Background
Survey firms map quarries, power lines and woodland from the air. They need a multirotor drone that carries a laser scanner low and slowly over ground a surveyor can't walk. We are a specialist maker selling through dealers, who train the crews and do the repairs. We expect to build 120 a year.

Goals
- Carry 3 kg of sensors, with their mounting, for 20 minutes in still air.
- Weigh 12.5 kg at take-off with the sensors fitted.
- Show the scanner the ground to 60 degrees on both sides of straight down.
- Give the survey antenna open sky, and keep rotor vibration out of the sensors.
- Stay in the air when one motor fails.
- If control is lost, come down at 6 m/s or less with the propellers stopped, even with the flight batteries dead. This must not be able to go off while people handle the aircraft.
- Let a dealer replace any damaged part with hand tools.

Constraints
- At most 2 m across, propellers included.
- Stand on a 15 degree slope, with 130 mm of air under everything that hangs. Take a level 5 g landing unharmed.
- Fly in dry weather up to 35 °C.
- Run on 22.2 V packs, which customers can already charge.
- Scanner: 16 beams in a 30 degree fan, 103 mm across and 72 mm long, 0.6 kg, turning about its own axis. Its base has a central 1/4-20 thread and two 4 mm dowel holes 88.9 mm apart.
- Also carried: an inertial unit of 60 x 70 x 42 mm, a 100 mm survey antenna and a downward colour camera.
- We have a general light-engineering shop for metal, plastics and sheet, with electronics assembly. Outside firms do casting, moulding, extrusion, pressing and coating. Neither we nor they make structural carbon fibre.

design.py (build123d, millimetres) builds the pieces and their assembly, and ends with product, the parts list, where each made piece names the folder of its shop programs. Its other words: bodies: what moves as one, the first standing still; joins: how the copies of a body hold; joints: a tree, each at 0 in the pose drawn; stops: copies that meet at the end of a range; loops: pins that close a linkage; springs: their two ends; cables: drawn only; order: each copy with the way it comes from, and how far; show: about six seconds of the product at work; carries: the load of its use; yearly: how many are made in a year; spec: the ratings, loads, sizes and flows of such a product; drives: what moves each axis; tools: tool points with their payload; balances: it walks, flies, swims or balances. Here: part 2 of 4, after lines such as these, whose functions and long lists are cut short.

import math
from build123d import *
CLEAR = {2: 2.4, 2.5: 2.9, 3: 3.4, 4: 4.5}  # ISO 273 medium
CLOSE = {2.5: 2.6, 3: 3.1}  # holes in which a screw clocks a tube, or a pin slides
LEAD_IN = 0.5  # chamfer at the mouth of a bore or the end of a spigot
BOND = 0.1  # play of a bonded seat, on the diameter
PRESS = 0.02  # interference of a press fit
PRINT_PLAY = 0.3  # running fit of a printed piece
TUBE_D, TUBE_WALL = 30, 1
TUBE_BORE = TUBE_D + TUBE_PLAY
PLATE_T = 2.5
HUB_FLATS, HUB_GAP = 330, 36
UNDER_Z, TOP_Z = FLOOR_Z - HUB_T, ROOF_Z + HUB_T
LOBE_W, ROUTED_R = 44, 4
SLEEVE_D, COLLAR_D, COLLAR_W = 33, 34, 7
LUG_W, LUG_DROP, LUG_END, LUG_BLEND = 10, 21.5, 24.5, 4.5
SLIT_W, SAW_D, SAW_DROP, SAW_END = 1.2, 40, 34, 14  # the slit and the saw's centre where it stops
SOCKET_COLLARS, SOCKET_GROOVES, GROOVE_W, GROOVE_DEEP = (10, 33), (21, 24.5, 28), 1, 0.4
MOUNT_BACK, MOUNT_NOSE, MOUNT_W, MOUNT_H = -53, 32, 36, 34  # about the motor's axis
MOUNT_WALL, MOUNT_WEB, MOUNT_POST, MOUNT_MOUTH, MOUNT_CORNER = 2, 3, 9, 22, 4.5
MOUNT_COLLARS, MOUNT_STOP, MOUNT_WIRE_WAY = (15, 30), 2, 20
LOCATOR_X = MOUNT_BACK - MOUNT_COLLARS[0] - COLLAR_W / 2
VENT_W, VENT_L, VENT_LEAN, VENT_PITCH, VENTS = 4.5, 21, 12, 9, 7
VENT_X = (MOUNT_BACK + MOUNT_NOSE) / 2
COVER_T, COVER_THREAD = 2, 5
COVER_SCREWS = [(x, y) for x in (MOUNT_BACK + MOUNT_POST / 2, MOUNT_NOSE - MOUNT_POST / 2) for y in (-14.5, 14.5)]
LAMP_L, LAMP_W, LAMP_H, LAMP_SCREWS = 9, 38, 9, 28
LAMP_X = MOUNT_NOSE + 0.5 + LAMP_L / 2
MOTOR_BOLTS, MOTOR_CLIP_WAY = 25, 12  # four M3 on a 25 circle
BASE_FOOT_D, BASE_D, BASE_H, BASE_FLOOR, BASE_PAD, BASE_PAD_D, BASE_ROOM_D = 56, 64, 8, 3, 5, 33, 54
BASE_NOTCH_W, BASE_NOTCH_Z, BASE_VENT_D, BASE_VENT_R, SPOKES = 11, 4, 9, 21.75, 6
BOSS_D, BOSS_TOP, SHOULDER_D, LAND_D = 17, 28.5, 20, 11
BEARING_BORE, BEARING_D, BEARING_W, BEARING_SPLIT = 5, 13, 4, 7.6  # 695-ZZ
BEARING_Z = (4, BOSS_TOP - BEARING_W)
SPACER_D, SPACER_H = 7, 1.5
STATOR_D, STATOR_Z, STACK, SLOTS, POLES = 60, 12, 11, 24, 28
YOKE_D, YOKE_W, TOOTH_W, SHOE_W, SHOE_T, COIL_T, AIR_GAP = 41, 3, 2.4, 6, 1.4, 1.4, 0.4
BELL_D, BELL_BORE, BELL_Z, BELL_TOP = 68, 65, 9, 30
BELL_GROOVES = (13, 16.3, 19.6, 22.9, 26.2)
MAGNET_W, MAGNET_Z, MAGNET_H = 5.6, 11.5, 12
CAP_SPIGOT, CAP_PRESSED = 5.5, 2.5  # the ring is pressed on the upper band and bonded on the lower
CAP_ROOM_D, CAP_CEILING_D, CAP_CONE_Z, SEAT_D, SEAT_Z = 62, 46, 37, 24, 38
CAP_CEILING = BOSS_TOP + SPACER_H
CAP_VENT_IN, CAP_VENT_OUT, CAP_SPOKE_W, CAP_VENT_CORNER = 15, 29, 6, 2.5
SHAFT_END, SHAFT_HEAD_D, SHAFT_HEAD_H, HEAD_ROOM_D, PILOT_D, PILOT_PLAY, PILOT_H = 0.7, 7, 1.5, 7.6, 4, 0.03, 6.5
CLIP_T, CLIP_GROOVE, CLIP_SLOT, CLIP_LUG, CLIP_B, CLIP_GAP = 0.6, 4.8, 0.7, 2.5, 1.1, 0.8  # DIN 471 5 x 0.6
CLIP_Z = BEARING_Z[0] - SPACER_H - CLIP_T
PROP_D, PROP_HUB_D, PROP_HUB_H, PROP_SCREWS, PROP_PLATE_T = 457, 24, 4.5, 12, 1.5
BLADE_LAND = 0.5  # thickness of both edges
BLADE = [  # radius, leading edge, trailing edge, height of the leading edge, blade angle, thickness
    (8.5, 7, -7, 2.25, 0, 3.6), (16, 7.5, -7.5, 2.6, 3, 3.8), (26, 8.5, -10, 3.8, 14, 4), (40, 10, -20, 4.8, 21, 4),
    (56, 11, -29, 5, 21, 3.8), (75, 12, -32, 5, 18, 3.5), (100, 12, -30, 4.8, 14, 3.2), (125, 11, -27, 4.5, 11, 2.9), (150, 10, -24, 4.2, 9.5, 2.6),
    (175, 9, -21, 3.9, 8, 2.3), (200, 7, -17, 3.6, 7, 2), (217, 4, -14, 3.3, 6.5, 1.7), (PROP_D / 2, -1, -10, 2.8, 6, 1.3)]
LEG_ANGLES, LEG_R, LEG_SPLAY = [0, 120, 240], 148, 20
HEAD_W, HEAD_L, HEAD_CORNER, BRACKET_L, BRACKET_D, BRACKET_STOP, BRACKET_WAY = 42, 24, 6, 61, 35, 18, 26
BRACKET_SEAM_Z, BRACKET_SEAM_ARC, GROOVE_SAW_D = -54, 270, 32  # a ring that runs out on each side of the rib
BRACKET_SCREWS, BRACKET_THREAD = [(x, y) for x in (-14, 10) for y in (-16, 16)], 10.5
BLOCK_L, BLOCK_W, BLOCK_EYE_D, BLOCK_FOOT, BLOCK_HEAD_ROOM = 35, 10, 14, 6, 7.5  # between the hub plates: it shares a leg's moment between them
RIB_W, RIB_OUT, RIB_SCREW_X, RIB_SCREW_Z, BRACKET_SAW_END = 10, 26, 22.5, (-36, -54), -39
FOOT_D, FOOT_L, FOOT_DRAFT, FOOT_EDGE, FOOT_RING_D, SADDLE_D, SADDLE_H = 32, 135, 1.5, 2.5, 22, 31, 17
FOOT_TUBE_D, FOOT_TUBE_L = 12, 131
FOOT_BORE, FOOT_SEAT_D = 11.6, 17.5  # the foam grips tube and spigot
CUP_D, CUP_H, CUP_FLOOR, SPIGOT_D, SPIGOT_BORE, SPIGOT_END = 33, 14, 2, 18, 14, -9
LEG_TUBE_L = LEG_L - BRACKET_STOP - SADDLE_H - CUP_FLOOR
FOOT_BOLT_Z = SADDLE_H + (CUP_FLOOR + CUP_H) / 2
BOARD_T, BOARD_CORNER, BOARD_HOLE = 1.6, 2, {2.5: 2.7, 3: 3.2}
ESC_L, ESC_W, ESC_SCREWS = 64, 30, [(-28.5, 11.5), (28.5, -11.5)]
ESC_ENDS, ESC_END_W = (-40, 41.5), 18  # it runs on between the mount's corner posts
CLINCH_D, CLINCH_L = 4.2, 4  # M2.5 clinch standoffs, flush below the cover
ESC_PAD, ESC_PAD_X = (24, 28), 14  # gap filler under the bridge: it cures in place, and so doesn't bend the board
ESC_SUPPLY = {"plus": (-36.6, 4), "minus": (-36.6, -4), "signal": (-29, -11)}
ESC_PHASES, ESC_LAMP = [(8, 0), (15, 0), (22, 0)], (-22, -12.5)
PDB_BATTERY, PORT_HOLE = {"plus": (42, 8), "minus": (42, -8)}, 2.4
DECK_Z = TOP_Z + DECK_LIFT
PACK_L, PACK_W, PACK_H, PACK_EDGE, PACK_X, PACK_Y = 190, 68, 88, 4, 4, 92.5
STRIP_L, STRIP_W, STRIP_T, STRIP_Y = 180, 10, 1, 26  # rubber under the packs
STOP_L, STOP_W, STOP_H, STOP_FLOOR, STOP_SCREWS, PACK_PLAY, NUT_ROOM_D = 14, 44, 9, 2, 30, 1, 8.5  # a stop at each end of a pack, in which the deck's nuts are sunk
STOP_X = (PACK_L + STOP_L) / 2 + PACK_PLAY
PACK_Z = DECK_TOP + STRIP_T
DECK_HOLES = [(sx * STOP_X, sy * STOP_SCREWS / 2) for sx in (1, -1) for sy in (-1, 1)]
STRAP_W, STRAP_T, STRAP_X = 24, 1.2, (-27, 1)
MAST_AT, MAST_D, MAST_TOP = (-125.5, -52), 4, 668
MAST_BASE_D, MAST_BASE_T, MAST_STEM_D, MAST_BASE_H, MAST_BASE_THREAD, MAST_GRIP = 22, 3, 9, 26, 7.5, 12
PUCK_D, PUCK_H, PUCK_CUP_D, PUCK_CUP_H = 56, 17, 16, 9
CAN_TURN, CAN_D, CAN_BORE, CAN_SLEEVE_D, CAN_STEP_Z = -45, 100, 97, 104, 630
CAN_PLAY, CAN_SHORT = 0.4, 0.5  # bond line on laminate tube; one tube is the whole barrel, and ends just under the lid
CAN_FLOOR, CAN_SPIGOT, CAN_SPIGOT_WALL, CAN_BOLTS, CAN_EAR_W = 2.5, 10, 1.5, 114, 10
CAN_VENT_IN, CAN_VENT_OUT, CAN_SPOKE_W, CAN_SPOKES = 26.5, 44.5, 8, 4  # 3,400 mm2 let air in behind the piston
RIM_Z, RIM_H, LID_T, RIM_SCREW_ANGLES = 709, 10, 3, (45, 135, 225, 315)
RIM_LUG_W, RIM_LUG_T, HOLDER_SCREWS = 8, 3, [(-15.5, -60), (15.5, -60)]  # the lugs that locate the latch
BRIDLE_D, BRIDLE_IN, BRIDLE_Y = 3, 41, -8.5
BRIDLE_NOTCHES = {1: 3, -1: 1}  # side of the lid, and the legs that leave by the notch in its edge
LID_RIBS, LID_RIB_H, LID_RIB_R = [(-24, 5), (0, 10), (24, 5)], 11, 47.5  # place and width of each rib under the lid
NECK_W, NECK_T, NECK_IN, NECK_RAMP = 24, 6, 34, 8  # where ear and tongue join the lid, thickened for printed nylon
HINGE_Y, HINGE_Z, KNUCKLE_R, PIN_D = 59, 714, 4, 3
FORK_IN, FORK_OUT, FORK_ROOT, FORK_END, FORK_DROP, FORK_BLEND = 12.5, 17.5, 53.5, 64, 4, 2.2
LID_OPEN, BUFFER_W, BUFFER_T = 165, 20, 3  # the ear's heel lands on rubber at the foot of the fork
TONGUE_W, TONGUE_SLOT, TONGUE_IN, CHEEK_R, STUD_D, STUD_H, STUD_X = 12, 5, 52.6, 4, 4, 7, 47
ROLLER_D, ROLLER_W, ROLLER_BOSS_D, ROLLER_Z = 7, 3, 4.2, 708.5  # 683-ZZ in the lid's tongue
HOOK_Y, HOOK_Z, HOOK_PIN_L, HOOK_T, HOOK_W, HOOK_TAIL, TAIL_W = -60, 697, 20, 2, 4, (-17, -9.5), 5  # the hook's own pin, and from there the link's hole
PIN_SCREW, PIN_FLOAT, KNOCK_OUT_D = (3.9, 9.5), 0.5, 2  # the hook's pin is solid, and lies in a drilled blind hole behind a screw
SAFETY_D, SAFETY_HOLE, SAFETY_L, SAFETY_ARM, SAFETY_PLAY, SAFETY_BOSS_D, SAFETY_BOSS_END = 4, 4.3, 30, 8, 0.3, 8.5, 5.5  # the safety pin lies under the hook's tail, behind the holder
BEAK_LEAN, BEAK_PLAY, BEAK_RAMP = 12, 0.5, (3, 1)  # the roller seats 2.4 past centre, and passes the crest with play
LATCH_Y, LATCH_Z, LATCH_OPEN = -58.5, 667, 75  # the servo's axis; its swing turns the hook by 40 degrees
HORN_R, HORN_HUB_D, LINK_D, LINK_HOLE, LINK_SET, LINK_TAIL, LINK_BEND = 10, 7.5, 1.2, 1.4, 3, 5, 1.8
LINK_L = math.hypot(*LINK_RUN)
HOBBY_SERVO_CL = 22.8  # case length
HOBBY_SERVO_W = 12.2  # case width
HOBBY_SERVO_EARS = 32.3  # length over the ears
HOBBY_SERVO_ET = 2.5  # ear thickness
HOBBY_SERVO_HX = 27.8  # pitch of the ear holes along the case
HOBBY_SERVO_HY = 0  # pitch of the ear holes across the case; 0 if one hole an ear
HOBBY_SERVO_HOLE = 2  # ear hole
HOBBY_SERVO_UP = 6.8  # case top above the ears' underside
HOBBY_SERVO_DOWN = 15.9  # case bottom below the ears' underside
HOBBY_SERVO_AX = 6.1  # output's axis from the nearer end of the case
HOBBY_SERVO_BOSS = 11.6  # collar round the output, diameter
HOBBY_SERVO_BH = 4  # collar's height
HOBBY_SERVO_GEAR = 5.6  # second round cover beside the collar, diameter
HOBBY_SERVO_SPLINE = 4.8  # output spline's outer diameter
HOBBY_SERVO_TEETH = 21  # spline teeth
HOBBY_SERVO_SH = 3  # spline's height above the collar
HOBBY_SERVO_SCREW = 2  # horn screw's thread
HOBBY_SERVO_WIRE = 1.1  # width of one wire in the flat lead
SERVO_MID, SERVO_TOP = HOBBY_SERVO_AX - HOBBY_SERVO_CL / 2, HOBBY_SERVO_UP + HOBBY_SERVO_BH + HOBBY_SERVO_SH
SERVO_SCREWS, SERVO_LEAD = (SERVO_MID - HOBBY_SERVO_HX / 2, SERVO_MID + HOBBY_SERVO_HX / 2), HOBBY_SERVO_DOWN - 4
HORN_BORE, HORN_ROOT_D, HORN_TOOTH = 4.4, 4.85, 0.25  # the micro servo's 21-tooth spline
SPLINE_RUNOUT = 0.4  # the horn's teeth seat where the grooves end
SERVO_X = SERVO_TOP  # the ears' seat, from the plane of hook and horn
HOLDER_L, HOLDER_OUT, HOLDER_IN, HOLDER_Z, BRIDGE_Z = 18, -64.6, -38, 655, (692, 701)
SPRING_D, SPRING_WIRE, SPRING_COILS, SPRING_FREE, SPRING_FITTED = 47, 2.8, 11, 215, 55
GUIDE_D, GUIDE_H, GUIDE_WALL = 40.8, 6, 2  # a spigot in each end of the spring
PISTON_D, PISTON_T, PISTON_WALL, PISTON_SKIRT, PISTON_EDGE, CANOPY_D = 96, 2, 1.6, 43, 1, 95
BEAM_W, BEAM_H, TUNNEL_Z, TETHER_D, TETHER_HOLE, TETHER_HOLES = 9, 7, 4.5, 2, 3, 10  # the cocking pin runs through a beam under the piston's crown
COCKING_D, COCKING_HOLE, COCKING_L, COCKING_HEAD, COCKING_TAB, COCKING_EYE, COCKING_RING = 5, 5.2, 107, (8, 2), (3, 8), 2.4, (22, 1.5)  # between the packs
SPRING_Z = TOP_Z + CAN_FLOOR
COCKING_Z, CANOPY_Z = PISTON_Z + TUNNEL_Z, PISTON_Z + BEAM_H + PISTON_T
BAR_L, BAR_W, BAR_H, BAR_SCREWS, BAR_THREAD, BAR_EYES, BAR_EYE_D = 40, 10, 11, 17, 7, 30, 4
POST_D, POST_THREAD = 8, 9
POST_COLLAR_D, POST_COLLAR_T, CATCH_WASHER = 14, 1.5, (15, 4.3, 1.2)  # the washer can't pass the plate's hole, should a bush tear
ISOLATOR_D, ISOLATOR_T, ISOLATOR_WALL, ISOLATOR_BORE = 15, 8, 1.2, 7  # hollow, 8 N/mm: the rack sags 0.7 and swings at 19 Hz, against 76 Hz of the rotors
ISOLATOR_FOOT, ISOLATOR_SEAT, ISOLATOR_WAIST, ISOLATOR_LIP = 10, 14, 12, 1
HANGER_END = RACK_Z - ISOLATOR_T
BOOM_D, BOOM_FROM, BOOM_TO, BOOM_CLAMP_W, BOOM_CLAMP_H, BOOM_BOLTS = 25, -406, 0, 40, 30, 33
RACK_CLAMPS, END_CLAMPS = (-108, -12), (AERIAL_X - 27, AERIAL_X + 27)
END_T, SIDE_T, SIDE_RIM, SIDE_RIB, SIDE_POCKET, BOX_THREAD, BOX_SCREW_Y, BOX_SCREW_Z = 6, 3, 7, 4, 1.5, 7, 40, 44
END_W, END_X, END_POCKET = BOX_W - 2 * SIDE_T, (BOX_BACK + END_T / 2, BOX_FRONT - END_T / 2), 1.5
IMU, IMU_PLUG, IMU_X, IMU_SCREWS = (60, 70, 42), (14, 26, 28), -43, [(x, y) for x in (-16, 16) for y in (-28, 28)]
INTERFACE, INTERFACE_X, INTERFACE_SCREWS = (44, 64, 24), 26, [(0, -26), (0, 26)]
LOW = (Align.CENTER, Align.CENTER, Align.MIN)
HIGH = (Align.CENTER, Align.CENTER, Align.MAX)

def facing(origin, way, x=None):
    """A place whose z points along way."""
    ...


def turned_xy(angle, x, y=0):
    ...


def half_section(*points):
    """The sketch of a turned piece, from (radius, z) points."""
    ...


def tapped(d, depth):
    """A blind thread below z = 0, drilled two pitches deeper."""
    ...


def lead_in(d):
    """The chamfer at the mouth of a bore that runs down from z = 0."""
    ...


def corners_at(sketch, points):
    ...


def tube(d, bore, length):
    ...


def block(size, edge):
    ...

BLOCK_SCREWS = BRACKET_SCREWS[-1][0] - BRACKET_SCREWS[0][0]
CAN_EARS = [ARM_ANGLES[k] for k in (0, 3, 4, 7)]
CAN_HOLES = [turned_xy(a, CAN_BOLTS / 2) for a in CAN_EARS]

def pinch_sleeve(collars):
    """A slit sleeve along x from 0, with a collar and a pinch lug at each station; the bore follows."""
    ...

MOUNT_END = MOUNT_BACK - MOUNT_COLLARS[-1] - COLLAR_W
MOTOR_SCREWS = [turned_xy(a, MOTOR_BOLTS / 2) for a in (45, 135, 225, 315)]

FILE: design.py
def mount_room():
    """The speed controller's room, seen from below: four corner posts stay, and the nose is open."""
    with BuildSketch() as room:
        with Locations((VENT_X, 0)):
            RectangleRounded(MOUNT_NOSE - MOUNT_BACK - 2 * MOUNT_POST, MOUNT_W - 2 * MOUNT_WALL, MOUNT_CORNER)
        with Locations((MOUNT_BACK + MOUNT_WALL, 0)):
            RectangleRounded(MOUNT_NOSE - MOUNT_BACK + 2 * MOUNT_CORNER, MOUNT_MOUTH, MOUNT_CORNER, align=(Align.MIN, Align.CENTER))
    return room.sketch


def mount_vents():
    with BuildSketch() as vents:
        with Locations((VENT_X, -1)):
            with GridLocations(VENT_PITCH, 0, VENTS, 1):
                SlotOverall(VENT_L, VENT_W, rotation=90 - VENT_LEAN)
    return vents.sketch


def make_motor_mount():
    with BuildPart() as mount:
        with Locations((VENT_X, 0, 0)):
            Box(MOUNT_NOSE - MOUNT_BACK, MOUNT_W, MOUNT_H)
        fillet(mount.edges().filter_by(Axis.Z).group_by(Axis.X)[-1], 1.5)
        with Locations(Pos(MOUNT_BACK, 0, 0) * Rot(0, 0, 180)):
            add(pinch_sleeve(MOUNT_COLLARS))
        with Locations(facing((MOUNT_END, 0, 0), (-1, 0, 0))):
            Hole(TUBE_BORE / 2, MOUNT_BACK - MOUNT_STOP - MOUNT_END)
            Hole(MOUNT_WIRE_WAY / 2, MOUNT_BACK + MOUNT_POST - MOUNT_END)
            add(lead_in(TUBE_BORE), mode=Mode.SUBTRACT)
        extrude(mount_room().moved(Pos(0, 0, MOUNT_H / 2 - MOUNT_WEB)), -MOUNT_H, mode=Mode.SUBTRACT)
        for side in (0, 180):  # the slots lean the same way from either side
            across = Pos(VENT_X, 0, 0) * Rot(0, 0, side) * Pos(-VENT_X, MOUNT_WALL + 1 - MOUNT_W / 2, 0)
            extrude(mount_vents().moved(across * Plane.XZ.location), MOUNT_WALL + 1, mode=Mode.SUBTRACT)
        with Locations(*MOTOR_SCREWS):
            Hole(CLEAR[3] / 2)
        Hole(MOTOR_CLIP_WAY / 2)
        with Locations((LOCATOR_X, 0, COLLAR_D / 2)):
            Hole(1.25, 4)  # M2.5
        with Locations(*[facing((x, y, -MOUNT_H / 2), (0, 0, -1)) for x, y in COVER_SCREWS]):
            add(tapped(2.5, COVER_THREAD), mode=Mode.SUBTRACT)
    return mount.part


ESC_HOLES = [(VENT_X + x, y) for x, y in ESC_SCREWS]
LAMP_HOLES = [(LAMP_X, s * LAMP_SCREWS / 2) for s in (-1, 1)]


def make_mount_cover():
    with BuildPart() as cover:
        with BuildSketch():
            with Locations((MOUNT_BACK, 0)):
                RectangleRounded(LAMP_X + LAMP_L / 2 - MOUNT_BACK, MOUNT_W, 1.5, align=(Align.MIN, Align.CENTER))
        extrude(amount=COVER_T)
        with Locations(*COVER_SCREWS, *LAMP_HOLES):
            Hole(CLEAR[2.5] / 2)
        with Locations(*ESC_HOLES):
            Hole(CLINCH_D / 2)
    return cover.part


def make_arm_lamp():
    with BuildPart() as lamp:
        Box(LAMP_L, LAMP_W, LAMP_H, align=LOW)
        fillet(lamp.edges().filter_by(Axis.Y).group_by(Axis.Z)[-1], 2)
        with Locations((0, -LAMP_SCREWS / 2), (0, LAMP_SCREWS / 2)):
            Hole(1.25, 6)
    return lamp.part


def make_speed_controller():
    with BuildPart() as board:
        with BuildSketch() as outline:
            Rectangle(ESC_L, ESC_W)
            with Locations((ESC_ENDS[0], 0)):
                Rectangle(ESC_ENDS[1] - ESC_ENDS[0], ESC_END_W, align=(Align.MIN, Align.CENTER))
            fillet(outline.vertices(), BOARD_CORNER)
        extrude(amount=BOARD_T)
        with Locations(*ESC_SCREWS):
            Hole(BOARD_HOLE[2.5] / 2)
        with Locations(ESC_SUPPLY["plus"], ESC_SUPPLY["minus"], *ESC_PHASES):
            Hole(PORT_HOLE / 2)
    return board.part


def make_thermal_pad():
    with BuildPart() as pad:
        with BuildSketch():
            RectangleRounded(*ESC_PAD, ROUTED_R)
        extrude(amount=CLINCH_L - COVER_T)
    return pad.part


# ================================================================ motors and propellers
def make_motor_base():
    seat, land, boss = (BEARING_D - PRESS / 2) / 2, LAND_D / 2, (BOSS_D - BOND / 2) / 2
    with BuildPart() as base:
        revolve(half_section(
            (seat + LEAD_IN, 0), (BASE_FOOT_D / 2, 0), (BASE_D / 2, BASE_H - 2), (BASE_D / 2, BASE_H), (SHOULDER_D / 2, BASE_H), (SHOULDER_D / 2, STATOR_Z),
            (boss, STATOR_Z), (boss, BOSS_TOP - LEAD_IN), (boss - LEAD_IN, BOSS_TOP), (seat + 0.3, BOSS_TOP), (seat, BOSS_TOP - 0.3),
            (seat, BEARING_Z[1]), (land, BEARING_Z[1]), (land, BEARING_Z[0] + BEARING_W), (seat, BEARING_Z[0] + BEARING_W), (seat, LEAD_IN)))
        for inner, z in ((SHOULDER_D, BASE_PAD), (BASE_PAD_D, BASE_FLOOR)):
            with BuildSketch(Plane.XY.offset(z)):
                Circle(BASE_ROOM_D / 2)
                Circle(inner / 2, mode=Mode.SUBTRACT)
            extrude(amount=BASE_H - z, mode=Mode.SUBTRACT)
        with Locations((0, 0, BASE_NOTCH_Z)):  # air ways in the rim; the leads leave by the one at +x
            with PolarLocations(BASE_D / 2, SPOKES):
                Box(BASE_D - BASE_ROOM_D + 4, BASE_NOTCH_W, BASE_H, align=LOW, mode=Mode.SUBTRACT)
        with PolarLocations(BASE_VENT_R, SPOKES, 180 / SPOKES):
            Hole(BASE_VENT_D / 2)
        with Locations(*MOTOR_SCREWS):
            Hole(1.5)  # M3
    return base.part


def make_stator():
    with BuildPart() as stator:
        with BuildSketch():
            with PolarLocations(STATOR_D / 2, SLOTS):
                Rectangle(STATOR_D - YOKE_D + 1, TOOTH_W)
                Rectangle(2 * SHOE_T, SHOE_W)
            Circle(STATOR_D / 2, mode=Mode.INTERSECT)
            Circle(YOKE_D / 2)
            Circle(YOKE_D / 2 - YOKE_W, mode=Mode.SUBTRACT)
            with PolarLocations(YOKE_D / 3, SPOKES):
                Rectangle(YOKE_D / 4, TOOTH_W)
            Circle(SHOULDER_D / 2 + 0.5)
            Circle(BOSS_D / 2, mode=Mode.SUBTRACT)
        extrude(amount=STACK)
    return stator.part


def make_windings():
    inner, outer = YOKE_D / 2 + 0.5, STATOR_D / 2 - SHOE_T - 0.2
    with BuildPart() as windings:
        for k in range(SLOTS):
            with BuildSketch(Plane.YZ.rotated((0, 0, 360 / SLOTS * k)).offset(inner)):
                with Locations((0, STACK / 2)):
                    RectangleRounded(TOOTH_W + 2 * COIL_T, STACK + 2 * COIL_T + 1, COIL_T)
                    Rectangle(TOOTH_W, STACK, mode=Mode.SUBTRACT)
        extrude(amount=outer - inner)
        with BuildSketch(Plane.XY.offset(-COIL_T)):  # the links from coil to coil
            Circle(inner + 3)
            Circle(inner + 1, mode=Mode.SUBTRACT)
        extrude(amount=-COIL_T)
    return windings.part


def make_bell_ring():
    high = BELL_TOP - BELL_Z
    with BuildPart() as ring:
        add(tube(BELL_D, BELL_BORE, high))
        chamfer(ring.edges().filter_by(GeomType.CIRCLE), 0.3)
        with BuildSketch(*[Plane.XY.offset(z - BELL_Z - GROOVE_W / 2) for z in BELL_GROOVES]):
            Circle(BELL_D / 2 + 1)
            Circle(BELL_D / 2 - GROOVE_DEEP, mode=Mode.SUBTRACT)
        extrude(amount=GROOVE_W, mode=Mode.SUBTRACT)
    return ring.part


def make_magnet_ring():
    outer, inner = (BELL_BORE - BOND) / 2, STATOR_D / 2 + AIR_GAP
    with BuildPart() as magnets:
        with BuildSketch():
            with PolarLocations(outer, POLES):
                Rectangle(3 * (outer - inner), MAGNET_W)
            Circle(outer, mode=Mode.INTERSECT)
            Circle(inner, mode=Mode.SUBTRACT)
        extrude(amount=MAGNET_H)
        with BuildSketch():  # the comb that spaces them
            Circle(outer - 0.2)
            Circle(inner + 0.5, mode=Mode.SUBTRACT)
        extrude(amount=1, both=True)
    return magnets.part


def cap_vents():
    with BuildSketch() as vents:
        Circle(CAP_VENT_OUT)
        Circle(CAP_VENT_IN, mode=Mode.SUBTRACT)
        with PolarLocations(CAP_VENT_OUT, SPOKES):
            Rectangle(2 * CAP_VENT_OUT, CAP_SPOKE_W, mode=Mode.SUBTRACT)
        fillet(vents.vertices(), CAP_VENT_CORNER)
    return vents.sketch


PROP_HOLES = [(0, -PROP_SCREWS / 2), (0, PROP_SCREWS / 2)]
CAP_SPIGOT_D = BELL_BORE + 3 * PRESS


def make_bell_cap():
    spigot, pilot, low, step = CAP_SPIGOT_D / 2, (BELL_BORE - BOND) / 2, BELL_TOP - CAP_SPIGOT, BELL_TOP - CAP_PRESSED
    with BuildPart() as cap:
        revolve(half_section(
            (0, CAP_CEILING), (CAP_CEILING_D / 2, CAP_CEILING), (CAP_ROOM_D / 2, BELL_TOP - 0.5), (CAP_ROOM_D / 2, low), (pilot - LEAD_IN, low), (pilot, low + LEAD_IN),
            (pilot, step - 0.3), (spigot, step), (spigot, BELL_TOP), (BELL_D / 2, BELL_TOP), (BELL_D / 2, BELL_TOP + 1), (SEAT_D / 2, CAP_CONE_Z), (SEAT_D / 2, SEAT_Z), (0, SEAT_Z)))
        extrude(cap_vents(), SEAT_Z, mode=Mode.SUBTRACT)
        with Locations((0, 0, SEAT_Z)):
            CounterBoreHole(BEARING_BORE / 2, HEAD_ROOM_D / 2, SEAT_Z - SHAFT_HEAD_Z)
        with Locations(*PROP_HOLES):
            Hole(1.5)  # M3
    return cap.part


SHAFT_D, SHAFT_SEAT_D = BEARING_BORE, BEARING_BORE + PRESS
SHAFT_HEAD_Z = SEAT_Z - SHAFT_HEAD_H - 0.1


def make_motor_shaft():
    r, seat, pilot, top = SHAFT_D / 2, SHAFT_SEAT_D / 2, (PILOT_D - PILOT_PLAY) / 2, SEAT_Z + PILOT_H
    groove = CLIP_Z - (CLIP_SLOT - CLIP_T) / 2
    with BuildPart() as shaft:
        revolve(half_section(
            (0, SHAFT_END), (r - 0.3, SHAFT_END), (r, SHAFT_END + 0.3), (r, groove), (CLIP_GROOVE / 2, groove), (CLIP_GROOVE / 2, groove + CLIP_SLOT), (r, groove + CLIP_SLOT),
            (r, CAP_CEILING), (seat, CAP_CEILING + 0.2), (seat, SHAFT_HEAD_Z), (SHAFT_HEAD_D / 2, SHAFT_HEAD_Z), (SHAFT_HEAD_D / 2, SHAFT_HEAD_Z + SHAFT_HEAD_H),
            (pilot, SHAFT_HEAD_Z + SHAFT_HEAD_H), (pilot, top - LEAD_IN), (pilot - LEAD_IN, top), (0, top)))
    return shaft.part


def make_bearing_spacer():
    return tube(SPACER_D, BEARING_BORE + BOND, SPACER_H)


def blade_edges(row, hand):
    """Middles of a section's leading and trailing edges, as (y, z); hand is 1 for anticlockwise."""
    _, lead, trail, high, angle, _ = row
    return Vector(hand * lead, high), Vector(hand * trail, high - (lead - trail) * math.tan(math.radians(angle)))


def blade_section(row, hand):
    lead, trail = blade_edges(row, hand)
    land, crown = Vector(0, BLADE_LAND / 2), row[5] - BLADE_LAND
    camber = min(row[4] / 14, 1) / 2 + 0.5  # even at the root, flat below further out
    on = lambda share, rise: lead + (trail - lead) * share + Vector(0, rise)
    shape = ((0.12, 0.7), (0.35, 1), (0.7, 0.65))
    with BuildSketch(Plane.YZ.offset(row[0])) as section:
        with BuildLine():
            Spline(lead + land, *[on(s, f * crown * camber) + land for s, f in shape], trail + land)
            Line(trail + land, trail - land)
            Spline(trail - land, *[on(s, -f * crown * (1 - camber) - 0.05) - land for s, f in shape[::-1]], lead - land)
            Line(lead - land, lead + land)
        make_face()
    return section.sketch


def propeller(hand):
    with BuildPart() as blade:
        loft([blade_section(row, hand) for row in BLADE])
    with BuildPart() as prop:
        Cylinder(PROP_HUB_D / 2, PROP_HUB_H, align=LOW)
        with PolarLocations(0, 2):
            add(blade.part)
        Hole(PILOT_D / 2, 2 * PROP_HUB_H)
        with Locations(*PROP_HOLES):
            Hole(CLEAR[3] / 2, 2 * PROP_HUB_H)
    return prop.part


def make_clockwise_propeller():
    return propeller(-1)


def make_anticlockwise_propeller():
    return propeller(1)


def make_propeller_plate():
    with BuildPart() as plate:
        with BuildSketch():
            Circle(PROP_HUB_D / 2 - 1)
            Circle(PILOT_D / 2 + 0.1, mode=Mode.SUBTRACT)
            with Locations(*PROP_HOLES):
                Circle(CLEAR[3] / 2, mode=Mode.SUBTRACT)
        extrude(amount=PROP_PLATE_T)
    return plate.part


# ================================================================ legs
BRACKET_SEAM_R = (BRACKET_D + GROOVE_SAW_D) / 2 - GROOVE_DEEP  # of the saw's centre


def make_leg_bracket():
    """The leg runs down z; the head's sloping face lies against the hub."""
    root = math.sqrt(BRACKET_D**2 - RIB_W**2) / 2
    seat = Rot(0, LEG_SPLAY, 0)
    with BuildPart() as bracket:
        with BuildSketch(Plane.XY.offset(-HEAD_L)):
            RectangleRounded(HEAD_W, HEAD_W, HEAD_CORNER)
        extrude(amount=HEAD_L + HEAD_W / 2)
        with BuildSketch(Plane.XY.offset(-HEAD_L)) as socket:
            Circle(BRACKET_D / 2)
            Rectangle(RIB_OUT, RIB_W, align=(Align.MIN, Align.CENTER))
            fillet(corners_at(socket, [(root, -RIB_W / 2), (root, RIB_W / 2)]), LUG_BLEND)
            chamfer(corners_at(socket, [(RIB_OUT, -RIB_W / 2), (RIB_OUT, RIB_W / 2)]), LEAD_IN)
        extrude(amount=HEAD_L - BRACKET_L)
        with BuildSketch(Plane.XY.offset(-HEAD_L)):  # the rib runs on up the head
            add(socket.sketch_local)
        extrude(amount=HEAD_L)
        split(bisect_by=Plane(seat), keep=Keep.BOTTOM)
        with Locations(facing((0, 0, -BRACKET_L), (0, 0, -1))):
            Hole(TUBE_BORE / 2, BRACKET_L - BRACKET_STOP)
            Hole(BRACKET_WAY / 2)
            add(lead_in(TUBE_BORE), mode=Mode.SUBTRACT)
        with BuildSketch(Plane.XZ):
            with Locations((SAW_DROP, BRACKET_SAW_END - SAW_D / 2)):
                SlotCenterToCenter(SAW_D, SAW_D, rotation=90)
        extrude(amount=SLIT_W / 2, both=True, mode=Mode.SUBTRACT)
        with BuildSketch(Plane.XY.offset(BRACKET_SEAM_Z)):
            with BuildLine(mode=Mode.PRIVATE):
                path = CenterArc((0, 0), BRACKET_SEAM_R, 180 - BRACKET_SEAM_ARC / 2, BRACKET_SEAM_ARC)
            SlotArc(path, GROOVE_SAW_D)
        extrude(amount=GROOVE_W, mode=Mode.SUBTRACT)
        with Locations(*[facing((RIB_SCREW_X, 0, z), (0, -1, 0)) for z in RIB_SCREW_Z]):
            Cylinder(CLEAR[3] / 2, RIB_W, align=LOW, mode=Mode.SUBTRACT)
            Cylinder(1.5, RIB_W, align=HIGH, mode=Mode.SUBTRACT)  # M3
        with Locations(*[seat * Pos(x, y) for x, y in BRACKET_SCREWS]):
            add(tapped(4, BRACKET_THREAD), mode=Mode.SUBTRACT)
    return bracket.part


def make_leg_block():
    """Two of the bracket's screws hold it on the floor; the roof is screwed to its top."""
    with BuildPart() as stay:
        with BuildSketch(Plane.XZ):
            RectangleRounded(BLOCK_L, HUB_GAP, 1)
            Circle(BLOCK_EYE_D / 2, mode=Mode.SUBTRACT)
        extrude(amount=BLOCK_W / 2, both=True)
        with Locations((0, 0, HUB_GAP / 2)):
            Hole(2, HUB_GAP / 2)  # M4
            with GridLocations(BLOCK_SCREWS, 0, 2, 1):
                CounterBoreHole(CLEAR[4] / 2, BLOCK_HEAD_ROOM / 2, HUB_GAP - BLOCK_FOOT)
    return stay.part


LEG_BOLT_Z = FOOT_BOLT_Z - SADDLE_H - CUP_FLOOR


def make_leg_tube():
    with BuildPart() as leg:
        add(tube(TUBE_D, TUBE_D - 2 * TUBE_WALL, LEG_TUBE_L))
        with Locations(facing((0, 0, LEG_BOLT_Z), (1, 0, 0))):
            Hole(CLEAR[3] / 2)
    return leg.part


def make_foot_socket():
    bore, top = TUBE_BORE / 2, SADDLE_H + CUP_H
    with BuildPart() as socket:
        revolve(half_section(
            (SPIGOT_BORE / 2, SPIGOT_END), (SPIGOT_D / 2 - LEAD_IN, SPIGOT_END), (SPIGOT_D / 2, SPIGOT_END + LEAD_IN), (SPIGOT_D / 2, SADDLE_H), (CUP_D / 2, SADDLE_H),
            (CUP_D / 2, top - 0.3), (CUP_D / 2 - 0.3, top), (bore + LEAD_IN, top), (bore, top - LEAD_IN), (bore, SADDLE_H + CUP_FLOOR), (SPIGOT_BORE / 2, SADDLE_H + CUP_FLOOR)))
        with Locations(facing((0, 0, 0), (0, 1, 0))):
            Hole((FOOT_TUBE_D + BOND) / 2)
        with Locations(facing((0, 0, FOOT_BOLT_Z), (1, 0, 0))):
            Hole(CLEAR[3] / 2)
    return socket.part


def make_foot():
    along = facing((0, 0, 0), (0, 1, 0))
    with BuildPart() as foot:
        with Locations(along):
            Cylinder(FOOT_D / 2, FOOT_L)
        fillet(foot.edges().filter_by(GeomType.CIRCLE), FOOT_EDGE)
        Cone(SADDLE_D / 2, SADDLE_D / 2 - SADDLE_H * math.tan(math.radians(FOOT_DRAFT)), SADDLE_H, align=LOW)
        fillet(foot.faces().sort_by(Axis.Z)[-1].edges(), 0.8)
        with Locations(*[facing((0, side * FOOT_L / 2, 0), (0, side, 0)) for side in (-1, 1)]):
            Hole(FOOT_RING_D / 2, 1)
        with Locations(along):
            Hole(FOOT_BORE / 2)
        with Locations((0, 0, SADDLE_H)):
            Hole(FOOT_SEAT_D / 2, SADDLE_H - SPIGOT_END)
    return foot.part


def make_foot_tube():
    return tube(FOOT_TUBE_D, FOOT_TUBE_D - 2 * TUBE_WALL, FOOT_TUBE_L)


# ================================================================ batteries and mast
def make_battery_deck():
    with BuildPart() as deck:
        with BuildSketch() as outline:
            Rectangle(PACK_L, PACK_W)
            Rectangle(2 * STOP_X + STOP_L, STOP_W)
            fillet(outline.vertices(), ROUTED_R)
            with GridLocations(58, 0, 3, 1):  # lightening
                RectangleRounded(44, 2 * STRIP_Y - STRIP_W, 2 * ROUTED_R, mode=Mode.SUBTRACT)
        extrude(amount=PLATE_T)
        with Locations(*DECK_HOLES):
            Hole(CLEAR[3] / 2)
    return deck.part


def make_grip_strip():
    with BuildPart() as strip:
        with BuildSketch():
            RectangleRounded(STRIP_L, STRIP_W, 1)
        extrude(amount=STRIP_T)
    return strip.part


def make_pack_stop():
    with BuildPart() as stop:
        with BuildSketch():
            RectangleRounded(STOP_L, STOP_W, ROUTED_R)
        extrude(amount=STOP_H)
        fillet(stop.faces().sort_by(Axis.Z)[-1].edges(), 1.5)
        with Locations((0, 0, STOP_H)):
            with GridLocations(0, STOP_SCREWS, 1, 2):
                CounterBoreHole(CLEAR[3] / 2, NUT_ROOM_D / 2, STOP_H - STOP_FLOOR)
    return stop.part


def make_battery():
    return block((PACK_L, PACK_W, PACK_H), PACK_EDGE)


def make_battery_strap():
    """It runs round the pack and under the deck."""
    with BuildPart() as strap:
        with BuildSketch(Plane.YZ):
            for grow, mode in ((STRAP_T, Mode.ADD), (0, Mode.SUBTRACT)):
                with BuildSketch(mode=mode) as loop:
                    with Locations((0, (DECK_Z - PACK_Z) / 2)):
                        Rectangle(PACK_W + 2 * grow, PACK_H + PACK_Z - DECK_Z + 2 * grow)
                    fillet(loop.vertices().group_by(Axis.Y)[-1], PACK_EDGE + grow)
        extrude(amount=STRAP_W / 2, both=True)
    return strap.part


def plug_pair(size):
    """Two halves of a keyed plug, mated; the leads run along z."""
    with BuildPart() as plug:
        with BuildSketch() as shape:
            Rectangle(*size[:2])
            chamfer(shape.vertices().group_by(Axis.X)[-1], size[1] / 4)
        extrude(amount=size[2] / 2, both=True)
        with BuildSketch():
            Rectangle(size[0] + 1, size[1] + 1)
            Rectangle(size[0] - 1, size[1] - 1, mode=Mode.SUBTRACT)
        extrude(amount=0.3, both=True, mode=Mode.SUBTRACT)
    return plug.part


def make_mast_base():
    stem = MAST_STEM_D / 2
    with BuildPart() as base:
        revolve(half_section((0, 0), (MAST_BASE_D / 2, 0), (MAST_BASE_D / 2, MAST_BASE_T), (stem, 2 * MAST_BASE_T), (stem, MAST_BASE_H - 1), (stem - 1, MAST_BASE_H), (0, MAST_BASE_H)))
        with Locations((0, 0, MAST_BASE_H)):
            Hole((MAST_D + BOND) / 2, MAST_GRIP)
        with Locations(facing((0, 0, 0), (0, 0, -1))):
            add(tapped(4, MAST_BASE_THREAD), mode=Mode.SUBTRACT)
    return base.part


MAST_FROM = TOP_Z + MAST_BASE_H - MAST_GRIP
MAST_L = MAST_TOP - MAST_FROM


def make_mast():
    with BuildPart() as mast:
        Cylinder(MAST_D / 2, MAST_L, align=LOW)
    return mast.part


def make_puck_cup():
    with BuildPart() as cup:
        revolve(half_section(((MAST_D + BOND) / 2, 0), (PUCK_CUP_D / 2, 0), (PUCK_CUP_D / 2, -2), (MAST_D / 2 + 1.5, -PUCK_CUP_H), ((MAST_D + BOND) / 2, -PUCK_CUP_H)))
    return cup.part


def make_puck():
    with BuildPart() as puck:
        with BuildSketch(Plane.XZ):
            with BuildLine():
                Polyline((0, PUCK_H), (0, 0), (PUCK_D / 2 - 8, 0))
                rim = ThreePointArc((PUCK_D / 2 - 8, 0), (PUCK_D / 2, 7), (PUCK_D / 2 - 6, PUCK_H - 3))
                RadiusArc(rim @ 1, (0, PUCK_H), -90)
            make_face()
        revolve()
    return puck.part

# ================================================================ parachute canister
def can_vents():
    with BuildSketch() as vents:
        Circle(CAN_VENT_OUT)
        Circle(CAN_VENT_IN, mode=Mode.SUBTRACT)
        with PolarLocations(CAN_VENT_OUT, CAN_SPOKES):
            Rectangle(2 * CAN_VENT_OUT, CAN_SPOKE_W, mode=Mode.SUBTRACT)
        fillet(vents.vertices(), ROUTED_R)
    return vents.sketch


CAN_SPIGOT_D = CAN_BORE - CAN_PLAY
BASE_SPIGOTS = [(CAN_SPIGOT_D, CAN_SPIGOT_WALL, CAN_SPIGOT), (GUIDE_D, GUIDE_WALL, GUIDE_H)]  # in the tube and in the spring: diameter, wall, height


def make_canister_base():
    with BuildPart() as base:
        with BuildSketch() as outline:
            Circle(CAN_D / 2)
            with Locations(*[Rot(0, 0, a) * Pos(CAN_BOLTS / 4, 0) for a in CAN_EARS]):
                SlotCenterToCenter(CAN_BOLTS / 2, CAN_EAR_W)
            fillet(outline.vertices().filter_by(lambda v: math.hypot(v.X, v.Y) < CAN_D / 2 + 1 and abs(v.Y) > 1), ROUTED_R + 0.5)
        extrude(amount=CAN_FLOOR)
        for d, wall, high in BASE_SPIGOTS:
            r, top = d / 2, CAN_FLOOR + high
            revolve(half_section((r - wall, CAN_FLOOR), (r, CAN_FLOOR), (r, top - LEAD_IN), (r - LEAD_IN, top), (r - wall, top)))
        extrude(can_vents(), CAN_FLOOR, mode=Mode.SUBTRACT)
        with Locations(*CAN_HOLES):
            Hole(CLEAR[3] / 2)
        with GridLocations(TETHER_HOLES, 0, 2, 1):  # the piston's tether is tied through these
            Hole(TETHER_HOLE / 2)
    return base.part


CAN_TUBE_L, CAN_SLEEVE_L = RIM_Z + RIM_H - CAN_SHORT - SPRING_Z, RIM_Z - CAN_STEP_Z
RIM_SCREWS = [Rot(0, 0, a) * facing((CAN_SLEEVE_D / 2, 0, RIM_H / 2), (1, 0, 0)) for a in RIM_SCREW_ANGLES]
PEG_HOLES = [Rot(0, 0, CAN_TURN) * Pos(0, 0, RIM_Z - SPRING_Z) * screw for screw in RIM_SCREWS]


def make_canister_tube():
    with BuildPart() as barrel:
        add(tube(CAN_D, CAN_BORE, CAN_TUBE_L))
        with Locations(facing((0, 0, COCKING_Z - SPRING_Z), (1, 0, 0))):
            Hole(COCKING_HOLE / 2)
        with Locations(*PEG_HOLES):  # the rim's screws peg it
            Hole(CLOSE[2.5] / 2, CAN_SLEEVE_D - CAN_BORE)
    return barrel.part


def make_canister_sleeve():
    return tube(CAN_SLEEVE_D, CAN_D + CAN_PLAY, CAN_SLEEVE_L)


def make_canister_rim():
    """A collar on the tube. Its fork reaches down beside the sleeve, and the servo holder butts under its lugs."""
    r = CAN_SLEEVE_D / 2
    with BuildSketch() as fork:
        Rectangle(2 * FORK_OUT, FORK_END, align=(Align.CENTER, Align.MIN))
        with Locations((0, FORK_ROOT)):
            RectangleRounded(2 * FORK_IN, FORK_END, FORK_BLEND, align=(Align.CENTER, Align.MIN), mode=Mode.SUBTRACT)
    with BuildPart() as rim:
        with BuildSketch() as outline:
            Circle(r)
            add(fork.sketch)
            for x, y in HOLDER_SCREWS:
                SlotCenterPoint((x, y / 2), (x, y), RIM_LUG_W)
            fillet(outline.vertices().filter_by(lambda v: abs(math.hypot(v.X, v.Y) - r) < 0.01 and abs(v.Y) > 1), FORK_BLEND)
        extrude(amount=RIM_H)
        with BuildSketch():
            add(outline.sketch)
            Rectangle(2 * FORK_OUT, FORK_END, align=(Align.CENTER, Align.MIN), mode=Mode.INTERSECT)
            Circle(r + CAN_PLAY / 2, mode=Mode.SUBTRACT)
        extrude(amount=-FORK_DROP)
        with BuildSketch(Plane.XY.offset(RIM_LUG_T)):
            Rectangle(2 * r, 2 * r, align=(Align.CENTER, Align.MAX))
            Circle(r, mode=Mode.SUBTRACT)
        extrude(amount=RIM_H, mode=Mode.SUBTRACT)
        Hole((CAN_D + CAN_PLAY) / 2)
        with Locations(facing((0, HINGE_Y, HINGE_Z - RIM_Z), (1, 0, 0))):
            Hole(PIN_D / 2)
        with Locations(*HOLDER_SCREWS):
            Hole(CLOSE[3] / 2)
        with Locations(*RIM_SCREWS):
            Hole(1.25, CAN_SLEEVE_D - CAN_BORE)  # M2.5
    return rim.part


def make_lid_buffer():
    with BuildPart() as buffer:
        Box(BUFFER_W, FORK_DROP, BUFFER_T, align=LOW)
    return buffer.part


def make_canister_lid():
    """z = 0 is the face that lies on the rim."""
    top, r = RIM_Z + RIM_H, CAN_SLEEVE_D / 2
    pin, axle = HINGE_Z - top, ROLLER_Z - top
    heel = [turned_xy(LID_OPEN, FORK_ROOT + BUFFER_T - HINGE_Y, RIM_Z - drop - HINGE_Z) for drop in (0, FORK_DROP)]  # it lies flat on the buffer when open
    with BuildPart() as lid:
        Cylinder(r, LID_T, align=LOW)
        fillet(lid.edges().sort_by(Axis.Z)[-1], 1.5)
        with BuildSketch():  # ribs from hinge to latch, on which the cocked pack bears
            for x, width in LID_RIBS:
                with Locations((x, 0)):
                    Rectangle(width, 2 * r)
            Circle(LID_RIB_R, mode=Mode.INTERSECT)
        extrude(amount=-LID_RIB_H)
        with BuildSketch(Plane.YZ):  # hinge ear and both necks
            Polygon((NECK_IN, 0), (HINGE_Y - KNUCKLE_R, 0), (HINGE_Y - KNUCKLE_R, pin), (HINGE_Y + KNUCKLE_R, pin), *[(HINGE_Y + y, pin + z) for y, z in heel], (HINGE_Y, NECK_T),
                    (NECK_IN + NECK_RAMP, NECK_T), (NECK_IN, LID_T), align=None)
            with Locations((HINGE_Y, pin)):
                Circle(KNUCKLE_R)
            Polygon((-NECK_IN, 0), (-NECK_IN, LID_T), (-NECK_IN - NECK_RAMP, NECK_T), (-r, NECK_T), (-r, 0), align=None)
        extrude(amount=NECK_W / 2, both=True)
        with Locations(facing((0, HINGE_Y, pin), (1, 0, 0))):
            Hole((PIN_D + PRINT_PLAY) / 2)
        with BuildSketch(Plane.YZ):  # forked tongue for the roller
            Polygon((-r, 0), (-r, NECK_T), (HOOK_Y + 2, LID_T), (HOOK_Y - CHEEK_R, axle), (HOOK_Y, axle - CHEEK_R), (-TONGUE_IN, axle), (-TONGUE_IN, 0), align=None)
            with Locations((HOOK_Y, axle)):
                Circle(CHEEK_R)
        extrude(amount=TONGUE_W / 2, both=True)
        with Locations((0, HOOK_Y, 0)):
            Box(TONGUE_SLOT, -2 * (HOOK_Y + r), CHEEK_R - axle + 1, align=HIGH, mode=Mode.SUBTRACT)
        with Locations(*[facing((s * ROLLER_W / 2, HOOK_Y, axle), (s, 0, 0)) for s in (-1, 1)]):  # bosses that clamp the inner ring
            Cylinder(ROLLER_BOSS_D / 2, (TONGUE_W - ROLLER_W) / 2, align=LOW)
            Cylinder(1.55, TONGUE_W, align=LOW, mode=Mode.SUBTRACT)
        with Locations((STUD_X, 0, LID_T)):  # finger stud
            Cylinder(STUD_D / 2, STUD_H, align=LOW)
        with BuildSketch():
            for side, legs in BRIDLE_NOTCHES.items():
                with Locations((side * r, BRIDLE_Y)):
                    RectangleRounded(2 * (r - BRIDLE_IN), legs * BRIDLE_D + 1.5, BRIDLE_D / 2)
        extrude(amount=LID_T, mode=Mode.SUBTRACT)
    return lid.part


def make_hobby_servo_case():
    mid = HOBBY_SERVO_AX - HOBBY_SERVO_CL / 2
    with BuildPart() as case:
        with Locations((mid, 0, (HOBBY_SERVO_UP - HOBBY_SERVO_DOWN) / 2)):
            Box(HOBBY_SERVO_CL, HOBBY_SERVO_W, HOBBY_SERVO_UP + HOBBY_SERVO_DOWN)
        fillet(case.edges().filter_by(Axis.Z), HOBBY_SERVO_W * 0.05)
        for z in (HOBBY_SERVO_UP - 0.28 * (HOBBY_SERVO_UP + HOBBY_SERVO_DOWN) * 0.5, 0.25 * HOBBY_SERVO_UP - 0.75 * HOBBY_SERVO_DOWN):  # seams between lid, middle and floor
            with BuildSketch(Plane.XY.offset(z)):
                with Locations((mid, 0)):
                    Rectangle(HOBBY_SERVO_CL + 1, HOBBY_SERVO_W + 1)
                    Rectangle(HOBBY_SERVO_CL - 0.5, HOBBY_SERVO_W - 0.5, mode=Mode.SUBTRACT)
            extrude(amount=0.25, mode=Mode.SUBTRACT)
        with BuildSketch():
            with Locations((mid, 0)):
                RectangleRounded(HOBBY_SERVO_EARS, HOBBY_SERVO_W, HOBBY_SERVO_W * 0.08)
                with Locations(*[(x, y) for x in (-HOBBY_SERVO_HX / 2, HOBBY_SERVO_HX / 2) for y in (-HOBBY_SERVO_HY / 2, HOBBY_SERVO_HY / 2)]):
                    Circle(HOBBY_SERVO_HOLE / 2, mode=Mode.SUBTRACT)
        extrude(amount=HOBBY_SERVO_ET)
        with Locations((0, 0, HOBBY_SERVO_UP + HOBBY_SERVO_BH / 2)):
            Cylinder(HOBBY_SERVO_BOSS / 2, HOBBY_SERVO_BH)
        with Locations((-HOBBY_SERVO_BOSS / 2 - HOBBY_SERVO_GEAR * 0.15, 0, HOBBY_SERVO_UP + HOBBY_SERVO_BH / 2)):
            Cylinder(HOBBY_SERVO_GEAR / 2, HOBBY_SERVO_BH)
        with Locations((0, 0, HOBBY_SERVO_UP + HOBBY_SERVO_BH)):
            Hole(HOBBY_SERVO_SPLINE / 2 + 0.2, 2)
        with Locations((HOBBY_SERVO_AX, 0, 4 - HOBBY_SERVO_DOWN)):
            Box(3, 3 * HOBBY_SERVO_WIRE + 0.6, HOBBY_SERVO_WIRE + 0.6, mode=Mode.SUBTRACT)  # where the lead comes out
    return case.part


def make_hobby_servo_output():
    low, top = HOBBY_SERVO_UP + HOBBY_SERVO_BH - 2, HOBBY_SERVO_UP + HOBBY_SERVO_BH + HOBBY_SERVO_SH
    with BuildPart() as output:
        with Locations((0, 0, (low + top) / 2)):
            Cylinder(HOBBY_SERVO_SPLINE / 2, top - low)
        with Locations((0, 0, top - (HOBBY_SERVO_SH - SPLINE_RUNOUT) / 2)):
            with PolarLocations(HOBBY_SERVO_SPLINE / 2, HOBBY_SERVO_TEETH):
                Box(0.1 * HOBBY_SERVO_SPLINE, 1.3 * HOBBY_SERVO_SPLINE / HOBBY_SERVO_TEETH, HOBBY_SERVO_SH - SPLINE_RUNOUT, mode=Mode.SUBTRACT)  # between the teeth
        with Locations((0, 0, top)):
            Hole(HOBBY_SERVO_SCREW / 2, HOBBY_SERVO_SH + 1)
    return output.part


def make_servo_horn():
    """In the servo's frame; the arm points along y."""
    with BuildPart() as horn:
        with BuildSketch(Plane.XY.offset(SERVO_TOP)):
            Circle(HORN_HUB_D / 2)
            SlotCenterPoint((0, HORN_R / 2), (0, HORN_R), TAIL_W)
        extrude(amount=HOOK_T / 2, both=True)
        with Locations((0, 0, SERVO_TOP)):
            Cylinder(HORN_HUB_D / 2, HOBBY_SERVO_SH - SPLINE_RUNOUT, align=HIGH)
        with BuildSketch(Plane.XY.offset(SERVO_TOP)):
            Circle(HORN_ROOT_D / 2)
            with PolarLocations(HORN_ROOT_D / 2, HOBBY_SERVO_TEETH):
                Rectangle(1, HORN_TOOTH, mode=Mode.SUBTRACT)
            Circle(HORN_BORE / 2)
        extrude(amount=-HOBBY_SERVO_SH, mode=Mode.SUBTRACT)
        with Locations((0, 0, SERVO_TOP)):
            Hole(CLEAR[2] / 2)
        with Locations((0, HORN_R, SERVO_TOP)):
            Hole(LINK_HOLE / 2)
    return horn.part


BRIDGE_END = HOLDER_SCREWS[0][0] - RIM_LUG_W / 2
HOOK_PIN_X = BRIDGE_END + PIN_SCREW[1] + PIN_FLOAT
HOOK_PIN_MOUTH, HOOK_PIN_DEEP = (BRIDGE_END, HOOK_Y, HOOK_Z - RIM_Z), HOOK_PIN_X + HOOK_PIN_L - BRIDGE_END
SAFETY_AT = turned_xy(math.degrees(math.atan2(HOOK_TAIL[1], HOOK_TAIL[0])), SAFETY_ARM, (TAIL_W + SAFETY_D) / 2 + SAFETY_PLAY)  # from the hook's pin: the hook turns 3 of the 12 degrees to its crest


def make_servo_holder():
    """In the canister's frame, z = 0 under the rim. The servo and its lead drop in from outside; the bridge carries the hook's pin and the safety pin."""
    deep, servo, (low, high) = HOLDER_IN - HOLDER_OUT, LATCH_Z - RIM_Z, (z - RIM_Z for z in BRIDGE_Z)
    from_outside = (Align.CENTER, Align.MAX, Align.CENTER)
    pivot = Vector(HOOK_Y, HOOK_Z - RIM_Z)
    safety = pivot + Vector(*SAFETY_AT)
    with BuildPart() as holder:
        with Locations((SERVO_X, HOLDER_OUT, HOLDER_Z - RIM_Z)):
            Box(HOLDER_L, deep, BRIDGE_Z[1] - HOLDER_Z, align=Align.MIN)
        fillet(holder.edges().group_by(Axis.X)[-1].group_by(Axis.Y)[0], 1)
        with Locations((0, HOLDER_OUT, low)):
            Box(-2 * BRIDGE_END, deep, high - low, align=(Align.CENTER, Align.MIN, Align.MIN))
        with BuildSketch(Plane.YZ.offset(BRIDGE_END)):
            SlotCenterPoint((pivot + safety * 3) / 4, safety, SAFETY_BOSS_D)
        extrude(amount=SAFETY_BOSS_END - BRIDGE_END)
        with Locations(*[(x, HOLDER_OUT, high) for x, _ in HOLDER_SCREWS]):
            Box(RIM_LUG_W, deep, -high, align=(Align.CENTER, Align.MIN, Align.MIN))
        Cylinder((CAN_SLEEVE_D + CAN_PLAY) / 2, 2 * (RIM_Z - HOLDER_Z), mode=Mode.SUBTRACT)
        with Locations((SERVO_X, LATCH_Y + HOBBY_SERVO_W / 2 + 0.25, servo - SERVO_MID)):
            Box(2 * (HOBBY_SERVO_DOWN + 0.5), deep, HOBBY_SERVO_CL + 0.5, align=from_outside, mode=Mode.SUBTRACT)
        with Locations((SERVO_X + SERVO_LEAD, LATCH_Y + 2 * HOBBY_SERVO_WIRE, servo)):  # open slot for the lead
            Box(2 * HOBBY_SERVO_WIRE, deep, 2 * (LATCH_Z - HOLDER_Z), align=from_outside, mode=Mode.SUBTRACT)
        with Locations((0, HOOK_Y + HOOK_W + 0.5, low)):  # slot for the hook
            Box(HOOK_T + 2 * PRINT_PLAY, deep, -2 * low, align=from_outside, mode=Mode.SUBTRACT)
        with Locations(facing(HOOK_PIN_MOUTH, (-1, 0, 0))):
            Hole(CLOSE[PIN_D] / 2, HOOK_PIN_DEEP)
            Hole(KNOCK_OUT_D / 2)
        with Locations(facing((BRIDGE_END, safety.X, safety.Y), (-1, 0, 0))):
            Hole(SAFETY_HOLE / 2, SAFETY_BOSS_END - BRIDGE_END)
            add(lead_in(SAFETY_HOLE), mode=Mode.SUBTRACT)
        with Locations(*[facing((SERVO_X, LATCH_Y, servo - x), (-1, 0, 0)) for x in SERVO_SCREWS]):
            Hole(0.8, 7.5)
        with Locations(*HOLDER_SCREWS):
            Hole(1.1, -high)
    return holder.part


def make_latch_hook():
    """Flat in xy about its pin: y is up, +x is toward the canister. The beak leans over the roller, so the lid's 45 N hold it shut with 0.11 N m."""
    reach, throat, (ramp, rise) = ROLLER_Z + ROLLER_D / 2 + BEAK_PLAY - HOOK_Z, -ROLLER_D / 2, BEAK_RAMP
    seat = (reach - throat * math.sin(math.radians(BEAK_LEAN))) / math.cos(math.radians(BEAK_LEAN))
    beak = [turned_xy(-BEAK_LEAN, x, reach + y) for x, y in ((0, 0), (ramp, rise), (ramp, HOOK_W - rise))]
    with BuildPart() as hook:
        with BuildSketch():
            Polygon((0, HOOK_W), (throat, 1.5 * HOOK_W), (throat, seat), *beak, (throat, seat + HOOK_W), (throat - HOOK_W, seat + HOOK_W / 2), (throat - HOOK_W, -HOOK_W), (0, 0), align=None)
            Circle(HOOK_W)
            SlotCenterPoint((HOOK_TAIL[0] / 2, HOOK_TAIL[1] / 2), HOOK_TAIL, TAIL_W)
        extrude(amount=HOOK_T)
        Hole(CLOSE[3] / 2)
        with Locations(HOOK_TAIL):
            Hole(LINK_HOLE / 2)
    return hook.part


def make_latch_link():
    """A staple of wire: its legs go straight through the horn at the origin and the hook along x, and their tails are then bent over."""
    with BuildPart() as link:
        with BuildLine(Plane.XZ):
            FilletPolyline((-LINK_TAIL, LINK_SET), (0, LINK_SET), (0, -LINK_SET), (LINK_L, -LINK_SET), (LINK_L, LINK_SET), (LINK_L + LINK_TAIL, LINK_SET), radius=LINK_BEND)
        with BuildSketch(Plane.YZ.offset(-LINK_TAIL)):
            with Locations((0, LINK_SET)):
                Circle(LINK_D / 2)
        sweep()
    return link.part


LINK_LEG = LINK_SET + LINK_TAIL - (2 - math.pi / 2) * LINK_BEND  # a leg's tip before it is bent over


def link_staple():
    with BuildPart() as staple:
        with BuildLine(Plane.XZ):
            FilletPolyline((0, LINK_LEG), (0, -LINK_SET), (LINK_L, -LINK_SET), (LINK_L, LINK_LEG), radius=LINK_BEND)
        with BuildSketch(Plane.XY.offset(LINK_LEG)):
            Circle(LINK_D / 2)
        sweep()
    return staple.part


def make_piston():
    """z = 0 is the spring's seat."""
    r, guide, top, edge = PISTON_D / 2, GUIDE_D / 2, BEAM_H + PISTON_T, PISTON_EDGE
    inner, seat, hollow = r - PISTON_WALL, SPRING_D / 2 + 0.5, guide - GUIDE_WALL
    with BuildPart() as piston:
        with BuildSketch():
            Rectangle(PISTON_D, BEAM_W)
            Circle(r - edge, mode=Mode.INTERSECT)
        extrude(amount=BEAM_H)
        revolve(half_section(
            (0, top), (r - edge, top), (r, top - edge), (r, edge - PISTON_SKIRT), (r - edge, -PISTON_SKIRT), (inner, -PISTON_SKIRT), (inner, BEAM_H - edge), (inner - edge, BEAM_H),
            (seat, BEAM_H), (seat, 0), (guide, 0), (guide, edge - GUIDE_H), (guide - edge, -GUIDE_H), (hollow, -GUIDE_H), (hollow, BEAM_H), (0, BEAM_H)))
        Box(BEAM_W, BEAM_W, GUIDE_H, align=HIGH)  # eye for the tether
        with Locations(facing((0, 0, -TETHER_HOLE / 2), (0, 1, 0))):
            Cylinder(TETHER_HOLE / 2, BEAM_W, mode=Mode.SUBTRACT)
        with Locations(*[facing((s * r, 0, TUNNEL_Z), (s, 0, 0)) for s in (-1, 1)]):
            Hole((COCKING_D + PRINT_PLAY) / 2, r)
            add(lead_in(COCKING_D + PRINT_PLAY), mode=Mode.SUBTRACT)
    return piston.part


COCKING_EYE_Z = COCKING_HEAD[1] + COCKING_TAB[1] - COCKING_EYE


def make_detent_pin(d, length):  # its spring ball is drawn pressed in
    with BuildPart() as pin:
        Cylinder(d / 2, length, align=HIGH)
        chamfer(pin.edges().sort_by(Axis.Z)[0], 2 * LEAD_IN)
        Cylinder(COCKING_HEAD[0] / 2, COCKING_HEAD[1], align=LOW)
        with Locations((0, 0, COCKING_HEAD[1])):
            Box(COCKING_TAB[0], COCKING_D, COCKING_TAB[1], align=LOW)
        with Locations(facing((0, 0, COCKING_EYE_Z), (1, 0, 0))):
            Hole(COCKING_EYE / 2)
    return pin.part


def make_pull_ring():
    r = (COCKING_RING[0] - COCKING_RING[1]) / 2
    with BuildPart() as ring:
        with Locations(facing((0, 0, COCKING_EYE_Z + r), (0, 1, 0))):
            Torus(r, COCKING_RING[1] / 2)
    return ring.part


def make_canopy():
    with BuildPart() as pack:
        Cylinder(CANOPY_D / 2, RIM_Z + RIM_H - LID_RIB_H - CANOPY_Z, align=LOW)
        fillet(pack.edges().filter_by(GeomType.CIRCLE), 8)
    return pack.part


def make_ejector_spring():
    return tube(SPRING_D, SPRING_D - 2 * SPRING_WIRE, SPRING_FITTED)


# ================================================================ payload rack and boom
def make_hanger_bar():
    with BuildPart() as bar:
        with BuildSketch():
            RectangleRounded(BAR_L, BAR_W, 1)
        extrude(amount=-BAR_H)
        Hole(CLEAR[4] / 2)
        with Locations((-BAR_SCREWS / 2, 0), (BAR_SCREWS / 2, 0)):
            add(tapped(3, BAR_THREAD), mode=Mode.SUBTRACT)
        with Locations(*[facing((s * BAR_EYES / 2, 0, -BAR_H / 2), (0, 1, 0)) for s in (-1, 1)]):
            Hole(BAR_EYE_D / 2)
    return bar.part


HANGER_NECK, HANGER_L = 2 * ISOLATOR_T + PLATE_T, UNDER_Z - BAR_H - HANGER_END


def make_hanger_post():
    neck, collar, r = ISOLATOR_BORE / 2, HANGER_NECK + POST_COLLAR_T, POST_D / 2
    with BuildPart() as hanger:
        revolve(half_section((0, 0), (neck - 0.3, 0), (neck, 0.3), (neck, HANGER_NECK), (POST_COLLAR_D / 2, HANGER_NECK), (POST_COLLAR_D / 2, collar), (r, collar),
                             (r, HANGER_L - 0.3), (r - 0.3, HANGER_L), (0, HANGER_L)))
        with Locations(facing((0, 0, 0), (0, 0, -1)), (0, 0, HANGER_L)):
            add(tapped(4, POST_THREAD), mode=Mode.SUBTRACT)
    return hanger.part


def make_isolator():  # hollow silicone bush, one from each side of the plate: its foot grips the post and its waist the plate
    bore, waist, r, lip, top = ISOLATOR_BORE / 2, ISOLATOR_WAIST / 2, ISOLATOR_D / 2, ISOLATOR_LIP, HANGER_NECK / 2
    foot, seat = ISOLATOR_FOOT / 2, ISOLATOR_SEAT / 2
    with BuildPart() as bush:
        with BuildSketch(Plane.XZ):
            with BuildLine():
                ThreePointArc((foot, 0), (r, ISOLATOR_T / 2), (seat, ISOLATOR_T))
                Polyline((seat, ISOLATOR_T), (waist, ISOLATOR_T), (waist, top), (waist - lip, top), (waist - lip, ISOLATOR_T - lip), (r - ISOLATOR_WALL, ISOLATOR_T - lip))
                ThreePointArc((r - ISOLATOR_WALL, ISOLATOR_T - lip), (r - ISOLATOR_WALL, ISOLATOR_T / 2), (foot - lip / 2, lip))
                Polyline((foot - lip / 2, lip), (bore, lip), (bore, 0), (foot, 0))
            make_face()
        revolve()
    return bush.part


RACK_CLAMP_HOLES = [(x, s * BOOM_BOLTS / 2) for x in RACK_CLAMPS for s in (-1, 1)]
END_CLAMP_HOLES = [(x, s * BOOM_BOLTS / 2) for x in END_CLAMPS for s in (-1, 1)]
BOX_HOLES = [(x, s * BOX_SCREW_Y) for x in END_X for s in (-1, 1)]
IMU_HOLES = [(IMU_X + x, y) for x, y in IMU_SCREWS]
INTERFACE_HOLES = [(INTERFACE_X + x, y) for x, y in INTERFACE_SCREWS]
